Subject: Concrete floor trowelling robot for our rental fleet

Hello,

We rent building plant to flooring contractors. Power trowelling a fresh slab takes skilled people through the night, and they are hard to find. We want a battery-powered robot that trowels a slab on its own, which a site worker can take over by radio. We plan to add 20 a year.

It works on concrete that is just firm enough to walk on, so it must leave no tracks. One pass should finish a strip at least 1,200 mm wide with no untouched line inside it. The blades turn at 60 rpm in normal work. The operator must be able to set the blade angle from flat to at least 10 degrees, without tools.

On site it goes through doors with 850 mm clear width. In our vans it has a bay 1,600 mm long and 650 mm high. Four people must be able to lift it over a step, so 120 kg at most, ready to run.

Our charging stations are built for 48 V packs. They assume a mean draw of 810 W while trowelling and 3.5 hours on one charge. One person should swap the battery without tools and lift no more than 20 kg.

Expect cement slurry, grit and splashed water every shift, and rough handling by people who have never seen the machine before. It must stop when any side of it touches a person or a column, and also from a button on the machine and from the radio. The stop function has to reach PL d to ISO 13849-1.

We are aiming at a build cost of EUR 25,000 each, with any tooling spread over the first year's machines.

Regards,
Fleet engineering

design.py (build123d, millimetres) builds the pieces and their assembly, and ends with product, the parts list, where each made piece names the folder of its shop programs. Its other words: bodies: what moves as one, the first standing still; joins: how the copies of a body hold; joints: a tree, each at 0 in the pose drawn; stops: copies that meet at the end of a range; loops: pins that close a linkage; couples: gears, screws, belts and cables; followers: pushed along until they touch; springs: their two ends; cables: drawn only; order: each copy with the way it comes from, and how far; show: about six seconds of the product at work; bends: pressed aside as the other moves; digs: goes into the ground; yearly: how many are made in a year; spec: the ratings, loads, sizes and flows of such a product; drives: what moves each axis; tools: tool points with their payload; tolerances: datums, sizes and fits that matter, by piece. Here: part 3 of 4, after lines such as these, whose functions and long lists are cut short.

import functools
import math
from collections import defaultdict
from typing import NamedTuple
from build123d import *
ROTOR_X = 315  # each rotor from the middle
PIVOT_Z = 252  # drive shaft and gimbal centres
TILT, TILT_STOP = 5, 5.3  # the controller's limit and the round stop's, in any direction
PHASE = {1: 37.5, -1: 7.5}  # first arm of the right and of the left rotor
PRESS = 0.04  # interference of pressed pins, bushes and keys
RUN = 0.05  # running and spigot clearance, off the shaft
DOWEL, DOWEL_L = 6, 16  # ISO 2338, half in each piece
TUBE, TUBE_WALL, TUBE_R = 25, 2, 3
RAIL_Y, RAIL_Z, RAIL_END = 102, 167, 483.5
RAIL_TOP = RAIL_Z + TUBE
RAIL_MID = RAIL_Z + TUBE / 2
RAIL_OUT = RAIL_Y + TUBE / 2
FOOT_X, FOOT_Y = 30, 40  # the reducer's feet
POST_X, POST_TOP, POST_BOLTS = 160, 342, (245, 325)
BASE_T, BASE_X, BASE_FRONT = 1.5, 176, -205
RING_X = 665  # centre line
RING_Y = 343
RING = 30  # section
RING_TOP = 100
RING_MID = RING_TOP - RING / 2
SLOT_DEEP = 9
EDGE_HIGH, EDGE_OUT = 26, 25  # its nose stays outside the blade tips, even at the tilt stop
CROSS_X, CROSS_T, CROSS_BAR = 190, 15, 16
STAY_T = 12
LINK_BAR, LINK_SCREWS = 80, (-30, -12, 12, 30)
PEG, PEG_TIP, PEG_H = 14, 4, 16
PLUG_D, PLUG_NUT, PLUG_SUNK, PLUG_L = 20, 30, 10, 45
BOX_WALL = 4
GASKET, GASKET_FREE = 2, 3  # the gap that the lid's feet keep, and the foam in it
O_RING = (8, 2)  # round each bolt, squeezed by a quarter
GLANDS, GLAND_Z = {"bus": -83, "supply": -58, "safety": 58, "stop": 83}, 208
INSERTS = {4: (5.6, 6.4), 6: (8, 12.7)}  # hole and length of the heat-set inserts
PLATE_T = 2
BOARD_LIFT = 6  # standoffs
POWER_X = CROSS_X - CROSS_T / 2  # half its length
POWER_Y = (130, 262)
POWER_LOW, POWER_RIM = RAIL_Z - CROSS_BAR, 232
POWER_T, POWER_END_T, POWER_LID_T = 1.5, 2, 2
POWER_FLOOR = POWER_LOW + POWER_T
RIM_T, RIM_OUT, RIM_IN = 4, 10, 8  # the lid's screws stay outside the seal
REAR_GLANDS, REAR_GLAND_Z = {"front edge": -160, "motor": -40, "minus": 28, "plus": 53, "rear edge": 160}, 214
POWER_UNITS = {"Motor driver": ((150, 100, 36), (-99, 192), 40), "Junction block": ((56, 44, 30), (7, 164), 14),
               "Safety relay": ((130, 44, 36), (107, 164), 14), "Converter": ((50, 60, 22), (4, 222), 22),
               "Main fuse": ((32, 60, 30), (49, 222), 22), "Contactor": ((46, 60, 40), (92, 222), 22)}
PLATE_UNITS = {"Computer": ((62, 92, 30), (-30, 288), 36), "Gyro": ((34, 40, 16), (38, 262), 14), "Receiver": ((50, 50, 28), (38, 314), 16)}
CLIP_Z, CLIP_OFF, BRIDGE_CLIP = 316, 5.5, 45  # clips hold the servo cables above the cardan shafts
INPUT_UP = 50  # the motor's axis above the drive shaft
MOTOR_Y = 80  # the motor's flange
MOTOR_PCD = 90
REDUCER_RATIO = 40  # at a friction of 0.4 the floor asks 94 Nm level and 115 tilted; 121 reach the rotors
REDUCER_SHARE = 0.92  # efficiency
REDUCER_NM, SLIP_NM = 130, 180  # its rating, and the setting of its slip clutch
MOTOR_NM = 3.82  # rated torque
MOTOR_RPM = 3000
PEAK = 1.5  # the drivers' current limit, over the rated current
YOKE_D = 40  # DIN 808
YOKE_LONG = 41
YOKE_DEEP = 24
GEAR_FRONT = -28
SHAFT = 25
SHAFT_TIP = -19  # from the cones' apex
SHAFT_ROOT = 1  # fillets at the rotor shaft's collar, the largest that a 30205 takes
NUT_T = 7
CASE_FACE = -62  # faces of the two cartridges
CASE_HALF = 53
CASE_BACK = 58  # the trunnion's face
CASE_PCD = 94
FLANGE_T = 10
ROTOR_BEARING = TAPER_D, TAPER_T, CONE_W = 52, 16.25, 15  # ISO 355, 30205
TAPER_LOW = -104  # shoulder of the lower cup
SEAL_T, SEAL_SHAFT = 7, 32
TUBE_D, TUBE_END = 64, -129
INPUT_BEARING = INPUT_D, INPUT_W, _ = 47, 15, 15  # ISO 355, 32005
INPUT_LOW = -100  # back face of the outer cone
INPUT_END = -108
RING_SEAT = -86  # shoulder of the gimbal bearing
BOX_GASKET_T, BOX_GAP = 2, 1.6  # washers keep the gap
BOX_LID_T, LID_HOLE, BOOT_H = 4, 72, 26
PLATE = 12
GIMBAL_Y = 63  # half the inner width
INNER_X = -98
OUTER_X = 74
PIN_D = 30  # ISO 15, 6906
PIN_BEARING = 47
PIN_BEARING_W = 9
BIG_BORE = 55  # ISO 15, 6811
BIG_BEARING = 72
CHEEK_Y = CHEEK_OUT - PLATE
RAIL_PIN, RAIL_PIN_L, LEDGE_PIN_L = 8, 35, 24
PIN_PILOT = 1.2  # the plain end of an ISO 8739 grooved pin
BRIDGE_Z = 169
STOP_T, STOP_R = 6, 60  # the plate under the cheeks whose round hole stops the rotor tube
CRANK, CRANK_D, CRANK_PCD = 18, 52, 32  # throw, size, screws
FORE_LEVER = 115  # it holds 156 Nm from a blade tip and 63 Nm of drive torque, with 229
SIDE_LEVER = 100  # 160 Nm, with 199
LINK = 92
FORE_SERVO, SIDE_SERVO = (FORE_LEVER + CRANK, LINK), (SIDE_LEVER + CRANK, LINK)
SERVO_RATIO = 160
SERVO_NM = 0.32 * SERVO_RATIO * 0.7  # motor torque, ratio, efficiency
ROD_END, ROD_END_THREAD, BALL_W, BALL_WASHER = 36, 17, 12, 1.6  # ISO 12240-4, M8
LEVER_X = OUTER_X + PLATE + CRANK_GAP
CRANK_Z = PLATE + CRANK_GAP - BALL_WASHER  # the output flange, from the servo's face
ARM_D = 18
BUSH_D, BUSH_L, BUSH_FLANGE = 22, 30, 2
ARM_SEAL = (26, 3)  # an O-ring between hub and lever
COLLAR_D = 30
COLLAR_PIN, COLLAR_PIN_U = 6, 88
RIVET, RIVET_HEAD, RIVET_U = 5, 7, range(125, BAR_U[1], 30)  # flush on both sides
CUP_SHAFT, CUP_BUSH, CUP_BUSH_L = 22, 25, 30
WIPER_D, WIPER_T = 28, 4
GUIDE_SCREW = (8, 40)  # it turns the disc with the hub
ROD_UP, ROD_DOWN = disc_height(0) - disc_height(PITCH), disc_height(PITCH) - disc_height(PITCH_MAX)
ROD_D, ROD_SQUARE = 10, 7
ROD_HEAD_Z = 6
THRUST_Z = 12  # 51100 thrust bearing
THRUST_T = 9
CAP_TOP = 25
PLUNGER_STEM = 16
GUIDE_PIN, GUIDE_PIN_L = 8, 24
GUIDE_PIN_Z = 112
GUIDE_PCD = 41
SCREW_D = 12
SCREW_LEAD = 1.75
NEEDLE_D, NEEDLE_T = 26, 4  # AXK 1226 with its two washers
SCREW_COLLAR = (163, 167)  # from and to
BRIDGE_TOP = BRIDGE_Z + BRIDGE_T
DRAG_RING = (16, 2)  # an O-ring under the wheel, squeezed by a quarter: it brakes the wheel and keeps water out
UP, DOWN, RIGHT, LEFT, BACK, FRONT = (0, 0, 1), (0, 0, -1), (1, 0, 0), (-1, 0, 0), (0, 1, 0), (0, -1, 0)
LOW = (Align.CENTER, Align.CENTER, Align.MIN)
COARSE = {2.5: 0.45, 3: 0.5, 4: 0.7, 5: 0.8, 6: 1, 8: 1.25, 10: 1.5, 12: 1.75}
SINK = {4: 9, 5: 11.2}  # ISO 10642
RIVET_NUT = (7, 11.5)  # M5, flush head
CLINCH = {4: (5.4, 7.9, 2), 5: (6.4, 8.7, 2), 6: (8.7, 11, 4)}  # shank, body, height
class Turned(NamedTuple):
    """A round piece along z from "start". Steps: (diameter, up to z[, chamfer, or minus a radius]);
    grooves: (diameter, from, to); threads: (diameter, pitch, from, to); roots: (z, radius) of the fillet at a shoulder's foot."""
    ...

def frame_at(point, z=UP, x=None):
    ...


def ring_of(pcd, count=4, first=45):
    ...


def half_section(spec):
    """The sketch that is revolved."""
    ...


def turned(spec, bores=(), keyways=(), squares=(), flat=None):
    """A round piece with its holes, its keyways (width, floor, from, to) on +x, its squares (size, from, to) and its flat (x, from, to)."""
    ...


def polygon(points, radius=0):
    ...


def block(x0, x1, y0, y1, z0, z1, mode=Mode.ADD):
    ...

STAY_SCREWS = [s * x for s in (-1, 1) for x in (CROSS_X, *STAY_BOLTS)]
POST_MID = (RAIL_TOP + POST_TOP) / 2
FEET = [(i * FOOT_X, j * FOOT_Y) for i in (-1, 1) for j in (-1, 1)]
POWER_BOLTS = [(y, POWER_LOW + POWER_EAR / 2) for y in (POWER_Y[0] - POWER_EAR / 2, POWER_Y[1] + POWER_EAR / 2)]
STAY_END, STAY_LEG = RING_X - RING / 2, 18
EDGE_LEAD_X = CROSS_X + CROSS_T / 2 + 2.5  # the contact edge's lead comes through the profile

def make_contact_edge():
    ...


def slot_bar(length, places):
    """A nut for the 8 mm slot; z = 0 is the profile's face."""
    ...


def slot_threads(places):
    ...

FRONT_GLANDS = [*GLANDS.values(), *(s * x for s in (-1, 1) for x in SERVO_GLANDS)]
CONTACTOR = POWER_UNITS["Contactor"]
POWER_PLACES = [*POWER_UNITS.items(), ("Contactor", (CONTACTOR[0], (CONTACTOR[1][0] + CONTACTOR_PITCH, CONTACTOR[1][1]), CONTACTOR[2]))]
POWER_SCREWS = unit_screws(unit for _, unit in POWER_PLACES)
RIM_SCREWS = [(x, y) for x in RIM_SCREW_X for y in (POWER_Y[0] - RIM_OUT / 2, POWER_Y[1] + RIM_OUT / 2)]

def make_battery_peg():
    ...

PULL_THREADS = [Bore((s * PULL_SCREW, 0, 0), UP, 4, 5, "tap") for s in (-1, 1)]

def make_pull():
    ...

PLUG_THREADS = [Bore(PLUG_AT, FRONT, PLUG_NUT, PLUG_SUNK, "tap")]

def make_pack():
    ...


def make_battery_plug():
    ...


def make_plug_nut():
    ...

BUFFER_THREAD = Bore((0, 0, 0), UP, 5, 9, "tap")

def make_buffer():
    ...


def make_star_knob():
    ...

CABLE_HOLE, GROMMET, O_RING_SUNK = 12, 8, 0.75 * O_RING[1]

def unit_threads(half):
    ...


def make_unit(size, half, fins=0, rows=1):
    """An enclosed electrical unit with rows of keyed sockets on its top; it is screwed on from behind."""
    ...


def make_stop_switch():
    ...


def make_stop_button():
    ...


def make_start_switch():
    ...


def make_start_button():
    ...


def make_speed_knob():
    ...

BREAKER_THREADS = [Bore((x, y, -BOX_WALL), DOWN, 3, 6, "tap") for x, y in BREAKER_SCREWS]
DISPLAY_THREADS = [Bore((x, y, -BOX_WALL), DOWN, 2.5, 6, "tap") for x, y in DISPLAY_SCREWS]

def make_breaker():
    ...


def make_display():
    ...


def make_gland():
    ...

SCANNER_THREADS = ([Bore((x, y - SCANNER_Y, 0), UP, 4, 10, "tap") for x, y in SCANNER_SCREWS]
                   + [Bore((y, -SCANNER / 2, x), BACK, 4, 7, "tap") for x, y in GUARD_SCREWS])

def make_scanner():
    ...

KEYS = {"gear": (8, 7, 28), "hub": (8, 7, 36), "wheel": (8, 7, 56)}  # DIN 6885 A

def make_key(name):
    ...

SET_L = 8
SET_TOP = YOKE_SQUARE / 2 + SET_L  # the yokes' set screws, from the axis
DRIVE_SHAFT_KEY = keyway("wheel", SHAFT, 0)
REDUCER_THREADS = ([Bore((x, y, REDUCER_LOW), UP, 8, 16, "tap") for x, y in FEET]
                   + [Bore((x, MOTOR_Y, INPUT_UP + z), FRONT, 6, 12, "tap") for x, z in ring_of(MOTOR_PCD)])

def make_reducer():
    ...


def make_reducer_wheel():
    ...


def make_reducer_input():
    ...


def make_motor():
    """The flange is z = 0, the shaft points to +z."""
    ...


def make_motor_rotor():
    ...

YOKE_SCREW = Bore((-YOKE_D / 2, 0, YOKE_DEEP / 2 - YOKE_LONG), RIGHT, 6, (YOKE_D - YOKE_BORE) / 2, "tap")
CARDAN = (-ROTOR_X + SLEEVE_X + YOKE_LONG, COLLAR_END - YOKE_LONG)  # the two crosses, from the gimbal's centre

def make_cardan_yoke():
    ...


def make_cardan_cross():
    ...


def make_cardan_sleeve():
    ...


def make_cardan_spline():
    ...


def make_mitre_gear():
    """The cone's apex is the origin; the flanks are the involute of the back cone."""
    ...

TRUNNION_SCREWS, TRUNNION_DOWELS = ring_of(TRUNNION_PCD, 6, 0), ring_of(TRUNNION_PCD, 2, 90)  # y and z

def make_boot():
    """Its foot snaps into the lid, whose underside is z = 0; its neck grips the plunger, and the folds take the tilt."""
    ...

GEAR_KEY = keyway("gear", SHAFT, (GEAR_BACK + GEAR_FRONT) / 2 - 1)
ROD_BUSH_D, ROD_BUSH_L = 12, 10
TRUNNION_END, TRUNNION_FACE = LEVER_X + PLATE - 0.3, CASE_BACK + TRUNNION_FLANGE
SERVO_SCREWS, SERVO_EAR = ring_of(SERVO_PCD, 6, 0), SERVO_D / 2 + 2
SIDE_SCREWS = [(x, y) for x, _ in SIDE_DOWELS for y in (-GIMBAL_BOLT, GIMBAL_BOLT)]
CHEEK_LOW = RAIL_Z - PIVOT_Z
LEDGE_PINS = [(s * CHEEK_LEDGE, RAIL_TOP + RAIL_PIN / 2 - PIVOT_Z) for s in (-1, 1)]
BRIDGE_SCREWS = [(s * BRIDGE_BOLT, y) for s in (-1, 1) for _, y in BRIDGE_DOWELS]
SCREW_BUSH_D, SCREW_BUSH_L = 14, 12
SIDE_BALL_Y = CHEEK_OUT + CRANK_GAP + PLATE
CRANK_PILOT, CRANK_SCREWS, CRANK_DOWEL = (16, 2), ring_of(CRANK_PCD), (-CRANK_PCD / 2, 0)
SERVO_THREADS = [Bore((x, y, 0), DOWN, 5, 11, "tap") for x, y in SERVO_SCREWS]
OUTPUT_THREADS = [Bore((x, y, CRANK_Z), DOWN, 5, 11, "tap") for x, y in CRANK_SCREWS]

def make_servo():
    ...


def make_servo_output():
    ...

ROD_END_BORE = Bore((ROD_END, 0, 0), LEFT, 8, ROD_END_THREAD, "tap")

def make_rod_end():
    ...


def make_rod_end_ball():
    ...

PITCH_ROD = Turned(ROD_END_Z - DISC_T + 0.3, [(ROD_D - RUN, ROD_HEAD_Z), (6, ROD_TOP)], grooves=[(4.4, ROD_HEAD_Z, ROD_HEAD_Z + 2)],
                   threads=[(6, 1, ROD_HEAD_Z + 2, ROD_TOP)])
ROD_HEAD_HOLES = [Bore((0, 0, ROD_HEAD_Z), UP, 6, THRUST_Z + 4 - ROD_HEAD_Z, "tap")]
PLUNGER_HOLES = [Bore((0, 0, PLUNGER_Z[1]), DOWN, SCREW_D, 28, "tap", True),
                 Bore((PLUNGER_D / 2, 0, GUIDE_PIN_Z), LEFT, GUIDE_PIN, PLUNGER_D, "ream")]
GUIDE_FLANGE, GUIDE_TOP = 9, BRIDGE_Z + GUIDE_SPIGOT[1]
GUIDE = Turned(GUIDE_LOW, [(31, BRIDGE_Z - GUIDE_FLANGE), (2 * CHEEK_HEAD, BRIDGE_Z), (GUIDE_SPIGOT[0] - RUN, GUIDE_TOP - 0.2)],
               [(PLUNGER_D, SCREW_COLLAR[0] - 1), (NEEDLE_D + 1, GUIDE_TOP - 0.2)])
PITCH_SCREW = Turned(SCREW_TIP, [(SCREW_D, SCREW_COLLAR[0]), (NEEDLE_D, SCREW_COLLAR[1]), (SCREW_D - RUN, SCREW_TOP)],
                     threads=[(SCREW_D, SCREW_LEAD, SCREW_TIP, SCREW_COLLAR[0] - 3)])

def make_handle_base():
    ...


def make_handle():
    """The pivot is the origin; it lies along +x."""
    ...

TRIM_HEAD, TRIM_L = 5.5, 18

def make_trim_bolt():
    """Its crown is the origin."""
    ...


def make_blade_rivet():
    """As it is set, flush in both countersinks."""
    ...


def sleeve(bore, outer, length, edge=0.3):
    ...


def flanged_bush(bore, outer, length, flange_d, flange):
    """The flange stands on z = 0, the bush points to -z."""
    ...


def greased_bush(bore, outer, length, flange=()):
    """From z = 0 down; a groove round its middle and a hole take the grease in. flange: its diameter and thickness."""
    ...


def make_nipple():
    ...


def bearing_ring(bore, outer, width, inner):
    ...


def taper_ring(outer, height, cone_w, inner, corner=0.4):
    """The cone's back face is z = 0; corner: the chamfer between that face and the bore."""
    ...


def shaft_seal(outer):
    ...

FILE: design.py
def make_lock_nut():
    with BuildPart() as part:
        revolve(half_section(Turned(0, [(38, NUT_T, 1)], [(SHAFT, NUT_T, 0)])), Axis.Z)
        with PolarLocations(19, 4):
            Box(4, 5, NUT_T, align=LOW, mode=Mode.SUBTRACT)
    return part.part


def nut(d, flats, height, collar=0):
    with BuildPart() as part:
        with BuildSketch():
            RegularPolygon(flats / 2, 6, major_radius=False)
        extrude(amount=height)
        if collar:
            Cylinder(0.45 * flats, height + collar, align=LOW)
        Cylinder(d / 2, height + collar, align=LOW, mode=Mode.SUBTRACT)
    return part.part


def clinch_nut(d):
    shank, body, height = CLINCH[d]
    return turned(Turned(-0.9, [(shank, 0, 0), (body, height, 0)], [(d, height, 0)]))


SCREW_KINDS = {"ISO4762": "Cap screw", "ISO7380": "Button screw", "ISO10642": "Sunk screw", "ISO4026": "Set screw"}
CAP_HEAD, BUTTON_HEAD = {3: 5.5, 4: 7, 5: 8.5, 6: 10, 8: 13}, {2.5: 4.7, 3: 5.7, 4: 7.6, 5: 9.5, 6: 10.5, 8: 14}
SOCKET = {2.5: 1.5, 3: 2, 4: 2.5, 5: 3, 6: 4, 8: 5}


def make_screw(standard, d, length):
    r, tip = d / 2, min(0.6, 0.12 * d)
    if standard == "ISO4762":
        head = [(r, 0), (CAP_HEAD[d] / 2, 0), (CAP_HEAD[d] / 2, 0.9 * d), (CAP_HEAD[d] / 2 - 0.1 * d, d)]
    elif standard == "ISO7380":
        head = [(r, 0)] + [(BUTTON_HEAD[d] / 2 * across, 0.55 * d * up) for across, up in ((1, 0), (1, 0.15), (0.9, 0.4), (0.7, 0.75), (0.45, 1))]
    elif standard == "ISO10642":
        head = [(r, r - SINK[d] / 2), (SINK[d] / 2, 0)]
    else:
        head = [(r, 0)]
    top = head[-1][1]
    with BuildPart() as part:
        revolve(Plane.XZ * polygon([(0, -length), (r - tip, -length), (r, tip - length), *head, (0, top)]), Axis.Z)
        with BuildSketch(Plane.XY.offset(top)):
            RegularPolygon({"ISO4762": 0.4 * d, "ISO4026": d / 4}.get(standard, SOCKET[d] / 2), 6, major_radius=False)
        extrude(amount=-0.42 * d, mode=Mode.SUBTRACT)
    return part.part


def make_shoulder_screw(d, length):
    with BuildPart() as part:
        revolve(half_section(Turned(-11, [(6, 0), (d - 0.03, length, 0.1), (13, length + 5.5)])), Axis.Z)
        with BuildSketch(Plane.XY.offset(length + 5.5)):
            RegularPolygon(2, 6, major_radius=False)
        extrude(amount=-3.3, mode=Mode.SUBTRACT)
    return part.part


def grooved_pin(d, length):
    """The grooves swell the half that stands on z = 0."""
    return turned(Turned(0, [(d + PRESS, length / 2), (d, length)]))


def piloted_pin(d, length):
    """The grooves swell all of it but the pilot at its far end."""
    return turned(Turned(0, [(d + PRESS, length - PIN_PILOT), (d, length, PIN_PILOT / 2)]))


def dowel(d, length):
    return turned(Turned(0, [(d, length, d / 10)]))


def make_cable_clip():
    """Two 6 mm cables run along x."""
    with BuildPart() as part:
        block(-10, 10, -10, 10, 0, 2)
        block(-5, 5, -10, 10, 2, 11)
        block(-5, 5, -8, 8, 2, 9, Mode.SUBTRACT)
    return part.part


def o_ring(bore, cord):
    with BuildPart() as part:
        Torus((bore + cord) / 2, cord / 2)
    return part.part


# ---------------------------------------------------------------- the pieces
ALU, SHEET_ALU, STEEL, C45, CRMO = "aluminium 6061-T6", "aluminium 5052-H32", "mild steel S235", "steel C45", "alloy steel 42CrMo4"
S355 = "structural steel S355"
BLACK, CREAM, GREY, BRIGHT, ZINC, DULL = "#17181b paint", "#e2dbbf paint", "#b4b8bb paint", "aluminium", "zinc steel", "#5c5a55 paint"
PIECES, MAKERS = {}, {}


def thread(bore):
    return {"male": False, "d": bore.d, "pitch": COARSE.get(bore.d, 1.5), "from": bore.at,
            "to": tuple(Vector(bore.at) + Vector(bore.way) * bore.depth)}


def axial_thread(male, d, pitch, low, high):
    return {"male": male, "d": d, "pitch": pitch, "from": (0, 0, low), "to": (0, 0, high)}


def made(material, finish, *names, **more):
    for name in names:
        folder = name.lower().replace(" ", "_")
        PIECES[name], MAKERS[name] = {"folder": folder, "material": material, "finish": finish, **more}, globals()["make_" + folder]


def bought(name, sold_as, maker, *sizes, taps=(), **more):
    if taps:
        more["threads"] = [thread(b) for b in taps]
    PIECES[name], MAKERS[name] = {"bought": sold_as, **more}, functools.partial(maker, *sizes)
    return name


made(STEEL, BLACK, "Cross tube", "Post", "Base plate", "End plate")
made(S355, BLACK, "Rail", "Cross stay", "End stay")
made("aluminium 6063-T6", BRIGHT, "Ring half", "Mounting bar")
made(SHEET_ALU, CREAM, "Deck", "Battery strap", "Hood", "Outer wall", "Inner wall")
made(SHEET_ALU, BRIGHT, "Battery case", "Battery end", "Battery lid", "Mounting plate", "Scanner guard", "Box lid", "Power tray", "Power end",
     "Power rim", "Power lid")
made("foam", "black rubber", "Pack pad", "Lid gasket", "Power gasket")  # closed-cell EPDM
made("PA12", GREY, "Control box", "Control lid")
made("rubber NBR", "black rubber", "Box gasket")
made("FR4", "green plastic", "Control board")
made(ALU, BRIGHT, "Scanner base", "Scanner mast", "Scanner roof", "Bevel box", "Rotor tube", "Input sleeve", "Inner plate", "Outer plate",
     "Side plate", "Lever plate", "Cheek", "Servo cheek", "Bridge", "Stop plate", "Plunger guide")
made(ALU, DULL, "Right hub", "Left hub")
made(ALU, "#1b1c20 paint", "Handwheel")
made(CRMO, "blackened steel", "Drive shaft", "Pinion shaft", "Trunnion", "Gimbal pin", "Thrust cap", "Crank")
made(CRMO, "nickel", "Rotor shaft", "Blade arm")
made(CRMO, ZINC, "Pitch disc", "Lever pin")
made(CRMO, "blackened steel", "Pitch screw", threads=[axial_thread(True, *PITCH_SCREW.threads[0])])
made(CRMO, "blackened steel", "Plunger", threads=[thread(PLUNGER_HOLES[0])])
made(C45, ZINC, "Fore lever", "Link spacer")
made(C45, "blackened steel", "Cone spacer", "Input spacer")
made(C45, ZINC, "Pitch rod", threads=[axial_thread(True, *t) for t in PITCH_ROD.threads])
made(C45, ZINC, "Rod head", threads=[thread(ROD_HEAD_HOLES[0])])
made(S355, DULL, "Arm collar", "Pitch lever", "Blade holder")
made("stainless steel 304", "stainless steel", "Slinger", "Gear shim", "Cheek shim")
made("spring steel", "blackened steel", "Return spring")
made("stainless spring steel 301", "stainless steel", "Right blade", "Left blade")

bought("Contact edge", f"safety contact edge {EDGE_HIGH} x {EDGE_OUT}, EPDM, 8k2 end resistor", make_contact_edge, finish="#c9cacb plastic",
       material="rubber EPDM", grams=620)
bought("Slot nut", "slot 8 nut M6", slot_bar, 20, [0], taps=slot_threads([0]), finish=ZINC, material=STEEL)
bought("Ring connector", "slot 8 line connector 80 mm", slot_bar, LINK_BAR, LINK_SCREWS, taps=slot_threads(LINK_SCREWS), finish=ZINC, material=STEEL)
bought("Lead bush", "nylon cable bush 4.2x6x12", sleeve, 4.2, 6 - RUN, RING - 2 * SLOT_DEEP, finish="black plastic", material="PA6")
bought("Flush pull", "recessed pull handle 97 x 62", make_pull, taps=PULL_THREADS, finish="stainless steel", material="stainless steel 304", grams=90)
bought("Battery pack", "lithium-ion battery pack 48 V 60 Ah with BMS, protection and thermistor", make_pack, taps=PLUG_THREADS,
       finish="#23324d plastic", material="ABS V0", grams=13800)
PLUG = "polarised two-pole power plug 60 V 60 A, IP67, with M30 coupling nut"
bought("Battery plug", PLUG, make_battery_plug, finish="black plastic", material="PBT-GF30 V0", grams=50)
bought("Plug nut", PLUG, make_plug_nut, threads=[axial_thread(True, PLUG_NUT, 1.5, 0, 2 - PLUG_SUNK)], finish="black plastic",
       material="PBT-GF30 V0", grams=20)
bought("Battery peg", f"conical locating pin {PEG}x{PEG_H}, M6 stud", make_battery_peg, threads=[axial_thread(True, 6, 1, 0, -8)],
       finish="stainless steel", material="stainless steel 304")
bought("Pack buffer", "rubber buffer 20 x 25 M5", make_buffer, taps=[BUFFER_THREAD], finish="black rubber", material="rubber NR", grams=12)
bought("Star knob", "star knob screw M6x10", make_star_knob, threads=[axial_thread(True, 6, 1, 0, -10)], finish="black plastic",
       material=STEEL, grams=18)
bought("Motor driver", "brushless motor driver 48 V 30 A, 60 A peak, CAN", make_unit, *POWER_UNITS["Motor driver"][::2], 16, finish=BRIGHT,
       material=ALU, grams=650)
bought("Contactor", "DC contactor 48 V 80 A with precharge and mirror contact, coil 12 V 4 W", make_unit, *CONTACTOR[::2], finish="black plastic",
       material="PBT-GF30 V0", grams=220)
bought("Safety relay", "two-channel safety relay 12 V 3 W, PL d, for two 8k2 edges and stop contacts, with monitored reset and feedback loop",
       make_unit, *POWER_UNITS["Safety relay"][::2], finish="#e0b91c plastic", material="PBT-GF30 V0", grams=190)
bought("Main fuse", "fuse holder with 50 A and 5 A fuses, 58 V", make_unit, *POWER_UNITS["Main fuse"][::2], finish="black plastic",
       material="PBT-GF30 V0", grams=60)
bought("Converter", "DC-DC converter 48 V to 12 V 60 W", make_unit, *POWER_UNITS["Converter"][::2], 6, finish=BRIGHT, material=ALU, grams=140)
bought("Junction block", "distribution block 48 V 60 A with four 5 A fuses and CAN ways", make_unit,
       *POWER_UNITS["Junction block"][::2], 0, 3, finish="grey plastic", material="PBT-GF30 V0", grams=90)
bought("Computer", "fanless single-board computer 12 V 8 W in its case", make_unit, *PLATE_UNITS["Computer"][::2], 8, finish=BRIGHT,
       material=ALU, grams=190)
bought("Gyro", "gyro and MEMS inertial sensor 5 V", make_unit, *PLATE_UNITS["Gyro"][::2], finish="#c0281e paint", material=ALU, grams=30)
bought("Receiver", "radio receiver 2.4 GHz 5 V with inner aerial and two monitored stop contacts, PL d", make_unit, *PLATE_UNITS["Receiver"][::2],
       finish="black plastic", material="ABS", grams=70)
for unit, (_, _, half) in {**POWER_UNITS, **PLATE_UNITS}.items():
    PIECES[unit]["threads"] = [thread(b) for b in unit_threads(half)]
PANEL_THREAD = [axial_thread(True, 22, 1, 0, -14)]
STOP_SWITCH, START_SWITCH = "emergency stop switch 22 mm, 2 NC, 40 mm mushroom", "push button switch 22 mm, 1 NO"
bought("Stop switch", STOP_SWITCH, make_stop_switch, threads=PANEL_THREAD, finish="black plastic", material="PA6-GF30 V0", grams=40)
bought("Stop button", STOP_SWITCH, make_stop_button, finish="#dc2f36 plastic", material="PC", grams=12)
bought("Start switch", START_SWITCH, make_start_switch, threads=PANEL_THREAD, finish="black plastic", material="PA6-GF30 V0", grams=20)
bought("Start button", START_SWITCH, make_start_button, finish="#d6d9dc plastic", material="PC", grams=2)
bought("Speed knob", "panel potentiometer 22 mm 10 k with knob", make_speed_knob, threads=PANEL_THREAD, finish="black plastic",
       material="PA6-GF30 V0", grams=25)
bought("Panel nut", "panel nut M22x1", nut, 22, 27, 4, threads=[axial_thread(False, 22, 1, 0, 4)], finish="black plastic", material="PA6-GF30")
bought("Breaker", "sealed rocker circuit breaker switch 32 V DC 3 A", make_breaker, taps=BREAKER_THREADS, finish="black plastic",
       material="PBT-GF30 V0", grams=35)
bought("Display", "sealed three-digit LED display module 5 V", make_display, taps=DISPLAY_THREADS, finish="#8e1f24 plastic",
       material="PC", grams=25)
bought("Gland", "GLAND M16", make_gland, finish="black plastic")
bought("Gland nut", "gland lock nut M16x1.5", nut, 16, 20, 4, threads=[axial_thread(False, 16, 1.5, 0, 4)], finish="black plastic", material="PA6")
bought("Scanner", "laser range scanner 270 deg 30 m, 12 V 8 W", make_scanner, taps=SCANNER_THREADS, finish="black plastic", material="PC", grams=210)

REDUCER = f"hypoid gearbox reducer size 50, {REDUCER_RATIO}:1, {REDUCER_NM} Nm, hollow shaft 25 with slip clutch set to {SLIP_NM} Nm"
MOTOR = "brushless motor 48 V 1200 W 3000 rpm with Hall sensors, IP65, 80 mm flange"
bought("Reducer", REDUCER, make_reducer, taps=REDUCER_THREADS, finish="#34558b paint", material="aluminium A380", grams=2500)
bought("Reducer wheel", REDUCER, make_reducer_wheel, finish="steel", material=C45, grams=1600)
bought("Reducer input", REDUCER, make_reducer_input, finish="steel", material=C45, grams=500)
bought("Motor", MOTOR, make_motor, finish="black paint", material=ALU, grams=2550)
bought("Motor rotor", MOTOR, make_motor_rotor, finish="steel", material=C45, grams=1050)
CARDAN_SHAFT = "telescopic double universal joint DIN 808, square bores 20 x 40, with master spline"
bought("Cardan yoke", CARDAN_SHAFT, make_cardan_yoke, taps=[YOKE_SCREW], finish="steel", material=C45)
bought("Cardan cross", CARDAN_SHAFT, make_cardan_cross, finish="steel", material=C45)
bought("Cardan sleeve", CARDAN_SHAFT, make_cardan_sleeve, finish="steel", material=C45)
bought("Cardan spline", CARDAN_SHAFT, make_cardan_spline, finish="steel", material=C45)
bought("Mitre gear", "case-hardened mitre bevel gear, module 3, 24 teeth, bore 25, keyway on a tooth centre, timing marks", make_mitre_gear,
       finish="steel", material="case-hardening steel 16MnCr5")
for key_name, key_size in KEYS.items():
    bought(f"{key_name.capitalize()} key", "parallel key DIN 6885 A %dx%dx%d" % key_size, make_key, key_name, finish="steel", material=C45)
bought("Lock nut", "bearing lock nut KM5 M25x1.5", make_lock_nut, threads=[axial_thread(False, SHAFT, 1.5, 0, NUT_T)], finish="steel", material=C45)
RING_STEEL = dict(finish="steel", material="bearing steel 100Cr6")
for ring_name, is_inner in (("inner ring", True), ("outer ring", False)):
    bought(f"Rotor bearing {ring_name}", "taper roller bearing 30205 25x52x16.25", taper_ring, *ROTOR_BEARING, is_inner, SHAFT_ROOT, **RING_STEEL)
    bought(f"Input bearing {ring_name}", "taper roller bearing 32005 25x47x15", taper_ring, *INPUT_BEARING, is_inner, **RING_STEEL)
    bought(f"Gimbal bearing {ring_name}", "ball bearing 6906-2RS C3 30x47x9", bearing_ring, PIN_D, PIN_BEARING, PIN_BEARING_W, is_inner, **RING_STEEL)
    bought(f"Sleeve bearing {ring_name}", "ball bearing 6811-2RS C3 55x72x9", bearing_ring, BIG_BORE, BIG_BEARING, PIN_BEARING_W,
           is_inner, **RING_STEEL)
bought("Thrust bearing", "thrust ball bearing 51100 10x24x9", sleeve, ROD_D, 24, THRUST_T, **RING_STEEL)
bought("Screw bearing", "needle thrust bearing AXK 1226 with two washers, 12x26x4", sleeve, SCREW_D, NEEDLE_D, NEEDLE_T, 0.1, **RING_STEEL)
NBR = dict(finish="black rubber", material="rubber NBR")
for seal_name, seal_d in (("Shaft seal", TAPER_D), ("Input seal", INPUT_D)):
    bought(seal_name, f"double-lip radial shaft seal {SEAL_SHAFT}x{seal_d}x{SEAL_T} NBR", shaft_seal, seal_d, **NBR)
bought("Disc wiper", f"rod wiper {CUP_SHAFT}x{WIPER_D}x{WIPER_T} NBR", sleeve, CUP_SHAFT - 0.4, WIPER_D + PRESS, WIPER_T, **NBR)
bought("Boot", f"bellows boot {PLUNGER_STEM}x{LID_HOLE}x{BOOT_H} NBR, with snap-in foot and garter spring", make_boot, **NBR)
bought("Grease nipple", "grease nipple DIN 71412 A M6", make_nipple, threads=[axial_thread(True, 6, 1, 0, -5.5)], finish=ZINC, material=STEEL)
BRONZE = dict(finish="bronze", material="phosphor bronze")
bought("Rod bush", "plain bush 10x12x10, bronze", sleeve, ROD_D, ROD_BUSH_D + PRESS, ROD_BUSH_L, 0.2, **BRONZE)
bought("Disc bush", "plain bush 22x25x30, bronze, with grease groove", greased_bush, CUP_SHAFT, CUP_BUSH + PRESS, CUP_BUSH_L, **BRONZE)
bought("Screw bush", "plain bush 12x14x12, bronze", sleeve, SCREW_D, SCREW_BUSH_D + PRESS, SCREW_BUSH_L, 0.2, **BRONZE)
bought("Arm bush", "flanged bush 18x22x32, bronze, with grease groove", greased_bush, ARM_D, BUSH_D + PRESS, BUSH_L, (ARM_SEAL[0], BUSH_FLANGE), **BRONZE)
SERVO_UNIT = f"servo actuator 48 V 100 W, strain wave {SERVO_RATIO}:1, crossed roller output flange for 90 Nm of tilt, absolute encoder, CAN driver, IP65"
bought("Servo", SERVO_UNIT, make_servo, taps=SERVO_THREADS, finish="black paint", material=ALU, grams=1050)
bought("Servo output", SERVO_UNIT, make_servo_output, taps=OUTPUT_THREADS, finish="steel", material=C45, grams=280)
bought("Rod end", "rod end ISO 12240-4 M8 female", make_rod_end, taps=[ROD_END_BORE], finish=ZINC, material=C45)
bought("Rod end ball", "rod end ISO 12240-4 M8 female", make_rod_end_ball, **RING_STEEL)
bought("Link stud", f"ROD M8x{LINK - 2 * ROD_END + 26}", turned, Turned(2 * ROD_END - 26 - LINK, [(8, 0, 0.6)]))
bought("Handle base", "fold-away machine handle 80 mm", make_handle_base, finish="black plastic", material=STEEL, grams=30)
bought("Handle", "fold-away machine handle 80 mm", make_handle, finish="black plastic", material="PA6-GF30", grams=25)
bought("Wheel washer", "large washer ISO 7093 M5", sleeve, 5.3, 15, 1.2, 0, finish="blackened steel", material=STEEL)
bought("Rod washer", "large washer ISO 7093 M4", sleeve, 4.3, 12, 1, 0, finish="stainless steel", material="stainless steel 304")
bought("Lever washer", "large washer ISO 7094 M8", sleeve, 9, 28, 3, 0, finish=ZINC, material=STEEL)
bought("Washer M6", "ISO7089 M6", sleeve, 6.4, 12, BOX_GAP, 0)
bought("Washer M8", "ISO7089 M8", sleeve, 8.4, 16, BALL_WASHER, 0)
bought("Lid spacer", f"spacer 4.3x8x{GASKET}", sleeve, 4.3, 8, GASKET, 0, finish="stainless steel", material="stainless steel 304")
bought("Thin nut M8", "ISO4035 M8", nut, 8, 13, 4)
for clinch_d in CLINCH:
    bought(f"Clinch nut M{clinch_d}", f"CLINCH M{clinch_d}", clinch_nut, clinch_d)
bought("Rivet nut", "blind rivet nut M5, flush head", turned, Turned(-RIVET_NUT[1], [(RIVET_NUT[0], 0, 0.2)], [(5, -4, 0), (5.6, 0, 0)]),
       threads=[axial_thread(False, 5, 0.8, -4, -RIVET_NUT[1])], finish=ZINC, material=STEEL)
for insert_d, (insert_hole, insert_long) in INSERTS.items():
    bought(f"Insert M{insert_d}", f"brass heat-set insert M{insert_d}, {insert_long} long, for a hole of {insert_hole}", turned,
           Turned(-insert_long, [(insert_hole + PRESS, 0, 0.3)], [(insert_d, 0, 0)]),
           threads=[axial_thread(False, insert_d, COARSE[insert_d], 0, -insert_long)], finish="brass", material="brass")
bought("Cable clip", "self-adhesive cable clip 20 x 20", make_cable_clip, finish="black plastic", material="PA6")
for ring_name, ring_size in (("O-ring", O_RING), ("Arm seal", ARM_SEAL), ("Drag ring", DRAG_RING)):
    bought(ring_name, "ORING %dx%d" % ring_size, o_ring, *ring_size)
bought("Grommet", "push-in sealing grommet 4x8, EPDM", flanged_bush, 4, GROMMET + 0.6, BOX_WALL + 1, 11, 1.5,
       finish="black rubber", material="rubber EPDM")
bought("Standoff", "STANDOFF M3x8", sleeve, 3, 4.2, PLATE_T + BOARD_LIFT, 0)
bought("Blade rivet", f"countersunk solid rivet {RIVET}x20, A2", make_blade_rivet, finish="stainless steel", material="stainless steel 304", set=True)
bought("Trim bolt", f"adjusting bolt M8x{TRIM_L} with hardened crowned head", make_trim_bolt,
       threads=[axial_thread(True, 8, 1.25, -TRIM_HEAD, -TRIM_HEAD - TRIM_L)], finish=ZINC, material=CRMO)
bought("Disc guide", "shoulder screw ISO 7379 %dx%d M6" % GUIDE_SCREW, make_shoulder_screw, *GUIDE_SCREW, threads=[axial_thread(True, 6, 1, 0, -11)],
       finish="blackened steel", material=CRMO)
for pin_name, pin_size in (("Ledge pin", (RAIL_PIN, LEDGE_PIN_L)), ("Plunger pin", (GUIDE_PIN, GUIDE_PIN_L)), ("Collar pin", (COLLAR_PIN, COLLAR_D))):
    bought(pin_name, "grooved pin ISO 8745 %dx%d" % pin_size, grooved_pin, *pin_size, finish=ZINC, material=C45)
bought("Rail pin", f"grooved pin ISO 8739 {RAIL_PIN}x{RAIL_PIN_L}", piloted_pin, RAIL_PIN, RAIL_PIN_L, finish=ZINC, material=C45)
bought("Dowel", f"ISO2338 {DOWEL}x{DOWEL_L}", dowel, DOWEL, DOWEL_L)

# ---------------------------------------------------------------- where each copy goes, and in which order
PLACES, BODIES, JOINS = defaultdict(list), defaultdict(list, frame=[]), []
JOINTS, LOOPS, COUPLES, FOLLOWERS, STOPS, SPRINGS, BENDS, DRIVES = [], [], [], [], [], [], [], []
ALONG_X = frame_at((0, 0, 0), RIGHT, DOWN)
SIDES = (("right", 1), ("left", -1))
TILTS = [f"{side} {axis} tilt" for axis in ("side", "fore") for side, _ in SIDES]
HALF_TURN = {1: Location(), -1: Rot(0, 0, 180)}


class Bench:
    """A group that is built up step by step, in its own coordinates."""

    def __init__(self, name, place=Location(), body="frame"):
        self.name, self.place, self.body, self.steps = name, place, body, []

    def point(self, *at):
        return tuple(round(v, 4) for v in (self.place * Pos(*at)).position)

    def way(self, way):
        return tuple(round(a - b, 4) for a, b in zip(self.point(*way), self.point(0, 0, 0)))

    def copy(self, piece, at=Location(), body=None):
        PLACES[piece].append(self.place * at)
        BODIES[body or self.body].append(name := f"{piece}-{len(PLACES[piece])}")
        return name

    def step(self, copies, way=None, travel=60, **more):
        self.steps.append({"put": copies, **({"from": self.way(way), "travel": travel} if way and self.steps else {}), **more})
        return copies

    def put(self, piece, places, way=None, travel=60, body=None, join=None):
        """Copies that go on in one step; join: (the copy that holds them, how)."""
        copies = self.step([self.copy(piece, at, body) for at in (places if isinstance(places, list) else [places])], way, travel)
        JOINS.extend([copy, *join] for copy in copies if join)
        return copies if isinstance(places, list) else copies[0]

    def set_on(self, piece, points, way, travel=15, body=None, join=None):
        return self.put(piece, [frame_at(p, way) for p in points], way, travel, body, join)

    def screws(self, standard, d, length, points, way, body=None, sunk=0, finish=None):
        """Steel ones are class 10.9, stainless ones A2-70. Every screw, and every nut without a nylon ring, gets thread locker."""
        finish = finish or (ZINC if standard in (CAP, SET) or d == 8 else "stainless steel")
        piece = bought(f"{SCREW_KINDS[standard]} M{d}x{length}", f"{standard} M{d}x{length}", make_screw, standard, d, length, finish=finish)
        return self.set_on(piece, points, way, length + sunk + 2, body)

    def dowels(self, points, way, holder, body=None):
        """Pressed in by half their length."""
        return self.set_on("Dowel", [tuple(Vector(p) - Vector(way) * DOWEL_L / 2) for p in points], way, DOWEL_L, body, (holder, "press"))

    def bearing(self, piece, at, way, housing, body, turns_with):
        inner, outer = self.step([self.copy(f"{piece} inner ring", at, turns_with), self.copy(f"{piece} outer ring", at, body)], way, 35)
        JOINS.append([outer, housing, "press"])
        return inner

    def group(self, other, way=None, travel=60, **more):
        self.steps.append({"group": other.name, "steps": other.steps})
        self.steps.append({"put": ["@" + other.name], **({"from": self.way(way), "travel": travel} if way else {}), **more})

    def joint(self, name, kind, on, moves, at, axis, **more):
        JOINTS.append({"name": name, "type": kind, "on": on, "moves": moves, "at": self.point(*at), "axis": self.way(axis), **more})


CAP, BUTTON, SUNK, SET = SCREW_KINDS


def weld(copies, others):
    JOINS.extend([a, b, "weld"] for a in copies for b in others)


def build_frame(line):
    """MIG-welded in a jig, then coated."""
    base, posts = line.put("Base plate", Pos(0, 0, RAIL_Z - BASE_T)), {}
    rails = line.put("Rail", [HALF_TURN[s] * Pos(0, RAIL_Y, RAIL_MID) for s in (-1, 1)], UP)
    weld(rails, [base])
    weld(line.put("Cross tube", [Pos(s * FOOT_X, 0, RAIL_MID) * Rot(0, 0, 90) for s in (-1, 1)], UP), rails)
    for s, rail in zip((-1, 1), rails):
        for i in (-1, 1):
            posts[i, s] = line.put("Post", Pos(i * POST_X, s * RAIL_Y, POST_MID) * HALF_TURN[s] * Rot(0, -90, 0), UP, join=(rail, "weld"))
    for s in (1, -1):
        weld([line.put("End plate", HALF_TURN[s] * Plane.YZ.offset(RAIL_END).location, (s, 0, 0))], rails)
    for (i, s), post in posts.items():
        line.set_on("Rivet nut", [(i * POST_X, s * RAIL_OUT, z) for z in POST_BOLTS], (0, s, 0), join=(post, "crimp"))
    line.put("Cross stay", [Plane.YZ.offset(s * CROSS_X - CROSS_T / 2).location for s in (-1, 1)], DOWN)
    line.put("End stay", [HALF_TURN[s] * Plane.XZ.offset(j * RAIL_Y - STAY_T / 2).location for s in (1, -1) for j in (-1, 1)], DOWN)
    line.screws(CAP, 6, 16, [(x, j * RAIL_Y, RAIL_Z + TUBE_WALL) for j in (-1, 1) for x in STAY_SCREWS], UP, sunk=TUBE)
    return posts, dict(zip((-1, 1), rails))


def build_ring(line):
    for s in (1, -1):
        half = Bench(f"ring half {1 if s > 0 else 2}", HALF_TURN[s])
        ring = half.put("Ring half", Pos(0, 0, RING_MID))
        half.put("Slot nut", [frame_at((i * STAY_END, -RAIL_Y, RING_MID), (-i, 0, 0), BACK) for i in (-1, 1)], BACK, 130)
        half.set_on("Lead bush", [(-EDGE_LEAD_X, SLOT_DEEP - RING / 2 - RING_Y, RING_MID)], BACK, 25, join=(ring, "glue"))
        half.put("Contact edge", Pos(0, 0, RING_MID), FRONT, 400, join=(ring, "glue"))
        if s > 0:
            half.put("Ring connector", [frame_at((i * RING_X, 0, RING_TOP), UP, BACK) for i in (-1, 1)], BACK, 60)
        line.group(half, (0, -s, 0), 400)
    line.screws(BUTTON, 6, 45, [(i * CROSS_X, j * RING_Y, RING_TOP - RING) for i in (-1, 1) for j in (-1, 1)], DOWN)
    for s in (1, -1):
        line.screws(BUTTON, 6, 25, [(s * (STAY_END - STAY_LEG), j * RAIL_Y, RING_MID) for j in (-1, 1)], (-s, 0, 0))
    line.screws(SET, 6, 8, [(i * RING_X, y, RING_TOP - SLOT_DEEP + 8) for i in (-1, 1) for y in LINK_SCREWS], UP)


def build_power_box(line):
    """TIG-welded tight; the screws through its floor are set in sealant, and the driver's heat leaves through that floor."""
    box = Bench("power box")
    tray = box.put("Power tray", Location())
    for s in (-1, 1):
        end = box.put("Power end", Plane.YZ.offset(s * (POWER_X - POWER_END_T / 2) - POWER_END_T / 2).location, (s, 0, 0), join=(tray, "weld"))
        box.set_on("Clinch nut M5", [(s * (POWER_X - POWER_END_T), y, z) for y, z in POWER_BOLTS], (-s, 0, 0), join=(end, "press"))
    frame, rim = box.put("Power rim", Pos(0, 0, POWER_RIM), UP, join=(tray, "weld")), POWER_RIM + RIM_T
    for places, y, z, s in ((FRONT_GLANDS, POWER_Y[0], GLAND_Z, -1), (REAR_GLANDS.values(), POWER_Y[1], REAR_GLAND_Z, 1)):
        box.set_on("Gland", [(x, y, z) for x in places], (0, s, 0))
        box.set_on("Gland nut", [(x, y - s * POWER_T, z) for x in places], (0, -s, 0))
    for name, (_, at, _) in POWER_PLACES:
        box.put(name, Pos(*at, POWER_FLOOR), UP, 100)
    box.screws(BUTTON, 4, 8, [(x, y, POWER_LOW) for x, y in POWER_SCREWS], DOWN)
    box.put("Power gasket", Pos(0, 0, rim), UP, 15, join=(frame, "glue"))  # self-adhesive
    box.set_on("Lid spacer", [(x, y, rim) for x, y in RIM_SCREWS], UP)
    box.put("Power lid", Pos(0, 0, rim + GASKET), UP, 15)
    box.screws(BUTTON, 4, 8, [(x, y, rim + GASKET + POWER_LID_T) for x, y in RIM_SCREWS], UP)
    line.group(box, BACK, 260)
    for s in (-1, 1):
        line.screws(CAP, 5, 20, [(s * (POWER_X + CROSS_T), y, z) for y, z in POWER_BOLTS], (s, 0, 0))


def build_main_drive(line):
    drive = Bench("main drive", Pos(0, 0, PIVOT_Z), "drive shaft")
    _, wheel, pinion = drive.step([drive.copy("Reducer", body="frame"), drive.copy("Reducer wheel", ALONG_X),
                                   drive.copy("Reducer input", frame_at((0, 0, INPUT_UP), BACK, UP), "motor rotor")])
    flange = (0, MOTOR_Y, INPUT_UP)
    motor = drive.step([drive.copy("Motor", frame_at(flange, FRONT, RIGHT), "frame"),
                        drive.copy("Motor rotor", frame_at(flange, FRONT, UP), "motor rotor")], BACK)
    drive.screws(CAP, 6, 20, [(x, MOTOR_Y + 10, INPUT_UP + z) for x, z in ring_of(MOTOR_PCD)], BACK, "frame")
    shaft = Bench("keyed drive shaft", drive.place * ALONG_X, "drive shaft")
    put_key(shaft, "Wheel key", DRIVE_SHAFT_KEY, shaft.put("Drive shaft", Location()))
    drive.group(shaft, RIGHT, 130)
    line.group(drive, UP, 200)
    line.screws(CAP, 8, 16, [(x, y, RAIL_TOP - TUBE_WALL) for x, y in FEET], DOWN, sunk=TUBE)
    drive.joint("drive", "hinge", "frame", "drive shaft", (0, 0, 0), LEFT)
    drive.joint("motor", "hinge", "frame", "motor rotor", (0, 0, INPUT_UP), BACK)
    COUPLES.append({"follows": "motor", "drive": "drive", "ratio": REDUCER_RATIO, "between": [pinion, wheel], "unit": True})
    geared = MOTOR_NM * REDUCER_RATIO * REDUCER_SHARE
    DRIVES.append({"joint": "drive", "by": motor, "rated": round(min(geared, REDUCER_NM)), "peak": round(min(PEAK * geared, SLIP_NM)),
                   "speed": 6 * MOTOR_RPM / REDUCER_RATIO, "brake": False})


def put_key(bench, piece, way, shaft, at=Location(), body=None):
    _, floor, low, high = way
    outward = tuple((at * Pos(1, 0, 0)).position - at.position)
    return bench.put(piece, at * Pos(floor, 0, (low + high) / 2), outward, 8, body, (shaft, "press"))


def build_cardan(line, side, place):
    """From the drive shaft to the pinion shaft."""
    bench, (first, second) = Bench(f"{side} cardan", place), CARDAN
    at = lambda x, z, pins: frame_at((x, 0, 0), z, pins)
    cross_in, sleeve_body, spline, cross_out = (f"{side} {n}" for n in ("inner cross", "cardan sleeve", "cardan spline", "outer cross"))
    line.step([bench.copy("Cardan yoke", at(first, RIGHT, DOWN), "drive shaft"), bench.copy("Cardan cross", at(first, RIGHT, DOWN), cross_in),
               bench.copy("Cardan sleeve", at(first, LEFT, BACK), sleeve_body), bench.copy("Cardan spline", at(second, RIGHT, BACK), spline),
               bench.copy("Cardan cross", at(second, RIGHT, DOWN), cross_out), bench.copy("Cardan yoke", at(second, LEFT, DOWN), f"{side} pinion")],
              bench.way(RIGHT), 40)
    line.screws(SET, 6, SET_L, [bench.point(first - YOKE_LONG + YOKE_DEEP / 2, 0, SET_TOP)], UP, "drive shaft", YOKE_D / 2 - SET_TOP)
    bench.joint(cross_in, "hinge", "drive shaft", cross_in, (first, 0, 0), UP)
    bench.joint(sleeve_body, "hinge", cross_in, sleeve_body, (first, 0, 0), BACK)
    bench.joint(spline, "slide", sleeve_body, spline, (first, 0, 0), RIGHT, range=[-3, 3])
    bench.joint(cross_out, "hinge", spline, cross_out, (second, 0, 0), BACK)
    # the cross's two trunnions
    LOOPS.extend({"between": [cross_out, f"{side} pinion"], "at": bench.point(second, 0, z), "axis": UP} for z in (-15, 15))


def put_gear(bench, shaft, body):
    bench.put("Gear shim", Pos(0, 0, CASE_FACE), UP, body=body)
    put_key(bench, "Gear key", GEAR_KEY, shaft, body=body)
    gear = bench.put("Mitre gear", Location(), UP, body=body)
    bench.put("Lock nut", Pos(0, 0, GEAR_FRONT), UP, 15, body)
    return gear


def build_head(unit, side, hand):
    """The bevel box with its two cartridges and the pitch rod."""
    head, rotor, pinion, slider = (f"{side} {n}" for n in ("head", "rotor", "pinion", "pitch rod"))
    case = unit.put("Bevel box", Location(), body=head)
    lower = Bench(f"{side} rotor cartridge", Pos(hand * ROTOR_X, 0, PIVOT_Z) * Rot(0, 0, PHASE[hand]), head)
    tube = lower.put("Rotor tube", Rot(0, 0, -PHASE[hand]))
    cones = [lower.bearing("Rotor bearing", frame_at((0, 0, CASE_FACE), DOWN), UP, tube, head, rotor)]
    lower.put("Cone spacer", Location(), DOWN, 60, rotor)
    cones.append(lower.bearing("Rotor bearing", Pos(0, 0, TAPER_LOW - TAPER_T), DOWN, tube, head, rotor))
    lower.put("Shaft seal", Pos(0, 0, TUBE_END + 0.5), DOWN, 15, join=(tube, "press"))
    shaft = lower.put("Rotor shaft", Location(), DOWN, 130, rotor)
    JOINS.extend([cone, shaft, "press"] for cone in cones)
    lower.put("Rod bush", Pos(0, 0, SHAFT_TIP - ROD_BUSH_L), UP, 15, rotor, (shaft, "press"))
    wheel = put_gear(lower, shaft, rotor)
    unit.group(lower, DOWN, 60)
    unit.screws(CAP, 6, 20, [(x, y, CASE_FACE - FLANGE_T) for x, y in ring_of(CASE_PCD)], DOWN, head)
    inner = Bench(f"{side} input cartridge", unit.place * ALONG_X, head)
    sleeve_copy = inner.put("Input sleeve", Location())
    rings = [inner.bearing("Input bearing", frame_at((0, 0, CASE_FACE), DOWN), UP, sleeve_copy, head, pinion)]
    inner.put("Input spacer", Location(), DOWN, 40, pinion)
    rings.append(inner.bearing("Input bearing", Pos(0, 0, INPUT_LOW), DOWN, sleeve_copy, head, pinion))
    inner.put("Input seal", Pos(0, 0, INPUT_END + 0.5), DOWN, 15, join=(sleeve_copy, "press"))
    pinion_shaft = inner.put("Pinion shaft", Location(), DOWN, 100, pinion)
    JOINS.extend([ring, pinion_shaft, "press"] for ring in rings)
    small = put_gear(inner, pinion_shaft, pinion)
    unit.group(inner, LEFT, 60)
    unit.screws(CAP, 6, 20, [(CASE_FACE - FLANGE_T, y, z) for y, z in ring_of(CASE_PCD)], LEFT, head)
    trunnion = unit.put("Trunnion", ALONG_X, RIGHT, 15, head)
    unit.screws(CAP, 6, 20, [(TRUNNION_FACE, y, z) for y, z in TRUNNION_SCREWS], RIGHT, head)
    unit.dowels([(CASE_BACK, y, z) for y, z in TRUNNION_DOWELS], RIGHT, case, head)  # after both are reamed together
    spring = unit.put("Return spring", Pos(0, 0, SHAFT_TIP), UP, 90, rotor)
    stem = Bench(f"{side} pitch rod", lower.place, slider)
    stem.put("Pitch rod", Location())
    rod_head = stem.put("Rod head", Location(), UP, 15)
    thrust = stem.put("Thrust bearing", Pos(0, 0, THRUST_Z), UP, 15, join=(rod_head, "press"))
    cap = stem.put("Thrust cap", frame_at((0, 0, CAP_TOP), DOWN), UP, 15, join=(thrust, "glue"))
    unit.group(stem, UP, 300)
    unit.put("Box gasket", Pos(0, 0, CASE_HALF + (BOX_GAP - BOX_GASKET_T) / 2), UP, 15, head)
    unit.set_on("Washer M6", [(x, y, CASE_HALF) for x, y in ring_of(CASE_PCD)], UP, body=head)
    lid = Bench(f"{side} box lid", unit.place * Pos(0, 0, CASE_HALF + BOX_GAP), head)
    sheet = lid.put("Box lid", Location())
    boot = lid.put("Boot", Location(), UP, 15, join=(sheet, "snap"))
    unit.group(lid, UP, 15)
    unit.screws(BUTTON, 6, 16, [(x, y, CASE_HALF + BOX_GAP + BOX_LID_T) for x, y in ring_of(CASE_PCD)], UP, head)
    unit.joint(f"{side} side tilt", "hinge", "frame", f"{side} gimbal", (0, 0, 0), BACK, range=[-TILT, TILT])
    unit.joint(f"{side} fore tilt", "hinge", f"{side} gimbal", head, (0, 0, 0), RIGHT, range=[-TILT, TILT])
    unit.joint(pinion, "hinge", head, pinion, (INPUT_LOW + INPUT_W, 0, 0), LEFT)
    unit.joint(rotor, "hinge", head, rotor, (0, 0, TAPER_LOW), UP)
    unit.joint(slider, "slide", rotor, slider, (0, 0, SHAFT_TIP), UP, range=[-round(ROD_DOWN + 0.5, 2), round(ROD_UP + 0.5, 2)])
    COUPLES.append({"follows": rotor, "drive": pinion, "ratio": 1, "between": [wheel, small]})
    SPRINGS.append({"copy": spring, "from": [rotor, unit.point(0, 0, SHAFT_TIP)], "to": [slider, unit.point(0, 0, ROD_HEAD_Z)]})
    return sleeve_copy, trunnion, shaft, cap, boot


def put_servo(bench, name, plane, at, carrier):
    """A servo behind a plate that lies on "plane", with its crank in front."""
    seat, body = plane.location * Pos(*at) * HALF_TURN[-1], f"{name} crank"
    spot, out = (lambda x, y, z: tuple((seat * Pos(x, y, z)).position)), tuple(plane.z_dir)
    servo = bench.step([bench.copy("Servo", seat, carrier), bench.copy("Servo output", seat, body)], tuple(-plane.z_dir), 40)
    bench.screws(CAP, 5, 20, [spot(x, y, PLATE) for x, y in SERVO_SCREWS], out, carrier)
    # the dowel is pressed into the crank on an anvil and slides into the flange, so the servo's bearing takes no press force
    crank = Bench(body, bench.place * seat * Pos(0, 0, CRANK_Z), body)
    disc = crank.put("Crank", Location())
    crank.dowels([(*CRANK_DOWEL, 0)], DOWN, disc)
    bench.group(crank, out, 20)
    bench.screws(SUNK, 5, 20, [spot(x, y, CRANK_Z + PLATE) for x, y in CRANK_SCREWS], out, body, finish=ZINC)
    bench.joint(body, "hinge", carrier, body, spot(0, 0, PLATE / 2), out)
    return servo


def put_link(unit, name, top, out, lever_body, lever_screw):
    """An upright link from a crank's pin down to a lever's."""
    link, low = Bench(f"{name} link", unit.place, f"{name} link"), (top[0], top[1], top[2] - LINK)
    link.put("Link stud", Pos(top[0], top[1], top[2] - ROD_END + 13))
    for at, way, body in ((top, UP, f"{name} crank"), (low, DOWN, lever_body)):
        inward = tuple(-v for v in way)
        link.put("Thin nut M8", frame_at(tuple(Vector(at) + Vector(inward) * ROD_END), inward), way, 25)
        link.step([link.copy("Rod end", frame_at(at, out, inward)), link.copy("Rod end ball", frame_at(at, out, inward), body)], way, 20)
    unit.set_on("Washer M8", [tuple(Vector(top) - Vector(out) * (BALL_W / 2 + BALL_WASHER))], out, body=f"{name} crank")
    unit.group(link, out, 30)
    for at, body, screw in ((top, f"{name} crank", 25), (low, lever_body, lever_screw)):
        unit.screws(BUTTON, 8, screw, [tuple(Vector(at) + Vector(out) * BALL_W / 2)], out, body)
    unit.joint(f"{name} link", "hinge", f"{name} crank", f"{name} link", top, out)
    LOOPS.append({"between": [f"{name} link", lever_body], "at": unit.point(*low), "axis": unit.way(out)})


def tilt_drive(joint, servo, lever):
    rated = SERVO_NM * lever / CRANK
    DRIVES.append({"joint": joint, "by": servo, "rated": round(rated), "peak": round(PEAK * rated),
                   "speed": math.floor(6 * MOTOR_RPM / SERVO_RATIO * CRANK / lever), "brake": False})


def end_plate(unit, side, piece, x):
    """One end of the gimbal ring, with the dowels that place its sides."""
    bench = Bench(f"{side} {piece.lower()}", unit.place, f"{side} gimbal")
    end = bench.put(piece, Plane.YZ.offset(x).location)
    for s in (-1, 1):
        bench.dowels([(x + PLATE / 2, s * GIMBAL_Y, 0)], (0, s, 0), end)
    return bench, end


def build_gimbal(unit, side, sleeve_copy, trunnion):
    head, gimbal, cheeks = f"{side} head", f"{side} gimbal", {}
    inner, end = end_plate(unit, side, "Inner plate", INNER_X)
    JOINS.append([inner.bearing("Sleeve bearing", frame_at((RING_SEAT - PIN_BEARING_W, 0, 0), RIGHT), RIGHT, end, gimbal, head), sleeve_copy, "press"])
    unit.group(inner, LEFT, 60)
    (outer, end), end_plane = end_plate(unit, side, "Outer plate", OUTER_X), Plane.YZ.offset(OUTER_X)
    JOINS.append([outer.bearing("Gimbal bearing", end_plane.location, LEFT, end, gimbal, head), trunnion, "press"])
    unit.group(outer, RIGHT, 200)
    unit.put("Fore lever", Plane.YZ.offset(LEVER_X).location, RIGHT, 20, head)
    unit.put("Lever washer", frame_at((LEVER_X + PLATE, 0, 0), RIGHT), RIGHT, 10, head)
    unit.screws(BUTTON, 8, 16, [(LEVER_X + PLATE + 3, 0, 0)], RIGHT, head)
    for s, piece, cheek_piece in ((1, "Side plate", "Cheek"), (-1, "Lever plate", "Servo cheek")):
        out = (0, s, 0)
        bar = Bench(f"{side} {piece.lower()}", unit.place, gimbal)
        holder = bar.put(piece, Plane.XZ.offset(-s * (GIMBAL_Y + PLATE / 2) - PLATE / 2).location)
        pivot = bar.put("Gimbal pin", frame_at((0, 0, 0), out), out, 20, join=(holder, "press"))
        wall, plane = Bench(f"{side} {cheek_piece.lower()}", unit.place), Plane(origin=(0, s * CHEEK_Y, 0), x_dir=(-s, 0, 0), z_dir=out)
        upright = cheeks[s] = wall.put(cheek_piece, plane.location)
        JOINS.append([wall.bearing("Gimbal bearing", plane.location, (0, -s, 0), upright, "frame", gimbal), pivot, "press"])
        for z, way in ((BRIDGE_Z, UP), (CHEEK_LOW, DOWN)):
            wall.dowels([(0, s * (CHEEK_Y + PLATE / 2), z)], way, upright)
        wall.put("Ledge pin", [plane.location * Pos(*at) for at in LEDGE_PINS], (0, -s, 0), 30, join=(upright, "press"))
        wall.put("Cheek shim", plane.location * Pos(0, 0, PLATE), out, 20)
        bar.group(wall, out, 30)  # an anvil backs the pin, and a sleeve presses on the bearing's inner ring
        if s < 0:
            tilt_drive(f"{side} side tilt", put_servo(bar, f"{side} side", plane, SIDE_SERVO, "frame"), SIDE_LEVER)
        unit.group(bar, out, 200)
        unit.screws(CAP, 6, 25, [(x, s * (GIMBAL_Y + PLATE), z) for x, z in SIDE_SCREWS], out, gimbal)
    tilt_drive(f"{side} fore tilt", put_servo(unit, f"{side} fore", end_plane, FORE_SERVO, gimbal), FORE_LEVER)
    put_link(unit, f"{side} fore", (LEVER_X + PLATE + BALL_W / 2, FORE_LEVER, LINK), RIGHT, head, 25)
    unit.put("Link spacer", frame_at((SIDE_LEVER, 0, 0), FRONT), FRONT, 15, gimbal)
    put_link(unit, f"{side} side", (SIDE_LEVER, -SIDE_BALL_Y - BALL_W / 2, LINK), FRONT, gimbal, 50)
    unit.put("Stop plate", Pos(0, 0, CHEEK_LOW - STOP_T), DOWN, 180)
    unit.screws(CAP, 6, 16, [(x, y, CHEEK_LOW - STOP_T) for x, y in BRIDGE_SCREWS], DOWN)
    return cheeks


def build_adjuster(unit, side, cap, boot):
    bench, wheel, plunger = Bench(f"{side} pitch bridge", unit.place), f"{side} pitch wheel", f"{side} plunger"
    bridge = bench.put("Bridge", Pos(0, 0, BRIDGE_Z))
    bench.put("Screw bush", Pos(0, 0, GUIDE_TOP + 0.5), UP, 20, join=(bridge, "press"))
    bench.put("Cable clip", frame_at((0, BRIDGE_CLIP, BRIDGE_Z), DOWN, RIGHT), DOWN, 15, join=(bridge, "glue"))
    bench.put("Screw bearing", Pos(0, 0, SCREW_COLLAR[1]), DOWN, 15, wheel)
    screw = bench.put("Pitch screw", Location(), DOWN, 50, wheel)
    nut_copy = bench.put("Plunger", Location(), DOWN, 30, plunger)
    guide = bench.put("Plunger guide", Location(), DOWN, 160)
    bench.screws(CAP, 4, 20, [(x, y, BRIDGE_TOP) for x, y in ring_of(GUIDE_PCD)], UP)
    stop = bench.put("Plunger pin", frame_at((GUIDE.outer[0][0] / 2 - GUIDE_PIN_L, 0, GUIDE_PIN_Z), RIGHT), RIGHT, 30, plunger, (nut_copy, "press"))
    unit.group(bench, UP, 170)
    unit.screws(CAP, 6, 30, [(x, y, BRIDGE_TOP) for x, y in BRIDGE_SCREWS], UP)
    unit.joint(plunger, "slide", "frame", plunger, (0, 0, GUIDE_PIN_Z), UP, range=[-round(ROD_DOWN, 2), round(ROD_UP, 2)])
    COUPLES.append({"follows": plunger, "drive": wheel, "ratio": -SCREW_LEAD / 360, "between": [nut_copy, screw]})
    FOLLOWERS.append({"joint": f"{side} pitch rod", "between": [cap, nut_copy], "toward": 1})
    STOPS.extend({"joint": plunger, "at": at, "between": [stop, guide]} for at in JOINTS[-1]["range"])
    BENDS.append([boot, nut_copy])


WHEEL_RANGE = [-round(ROD_UP * 360 / SCREW_LEAD), round(ROD_DOWN * 360 / SCREW_LEAD)]
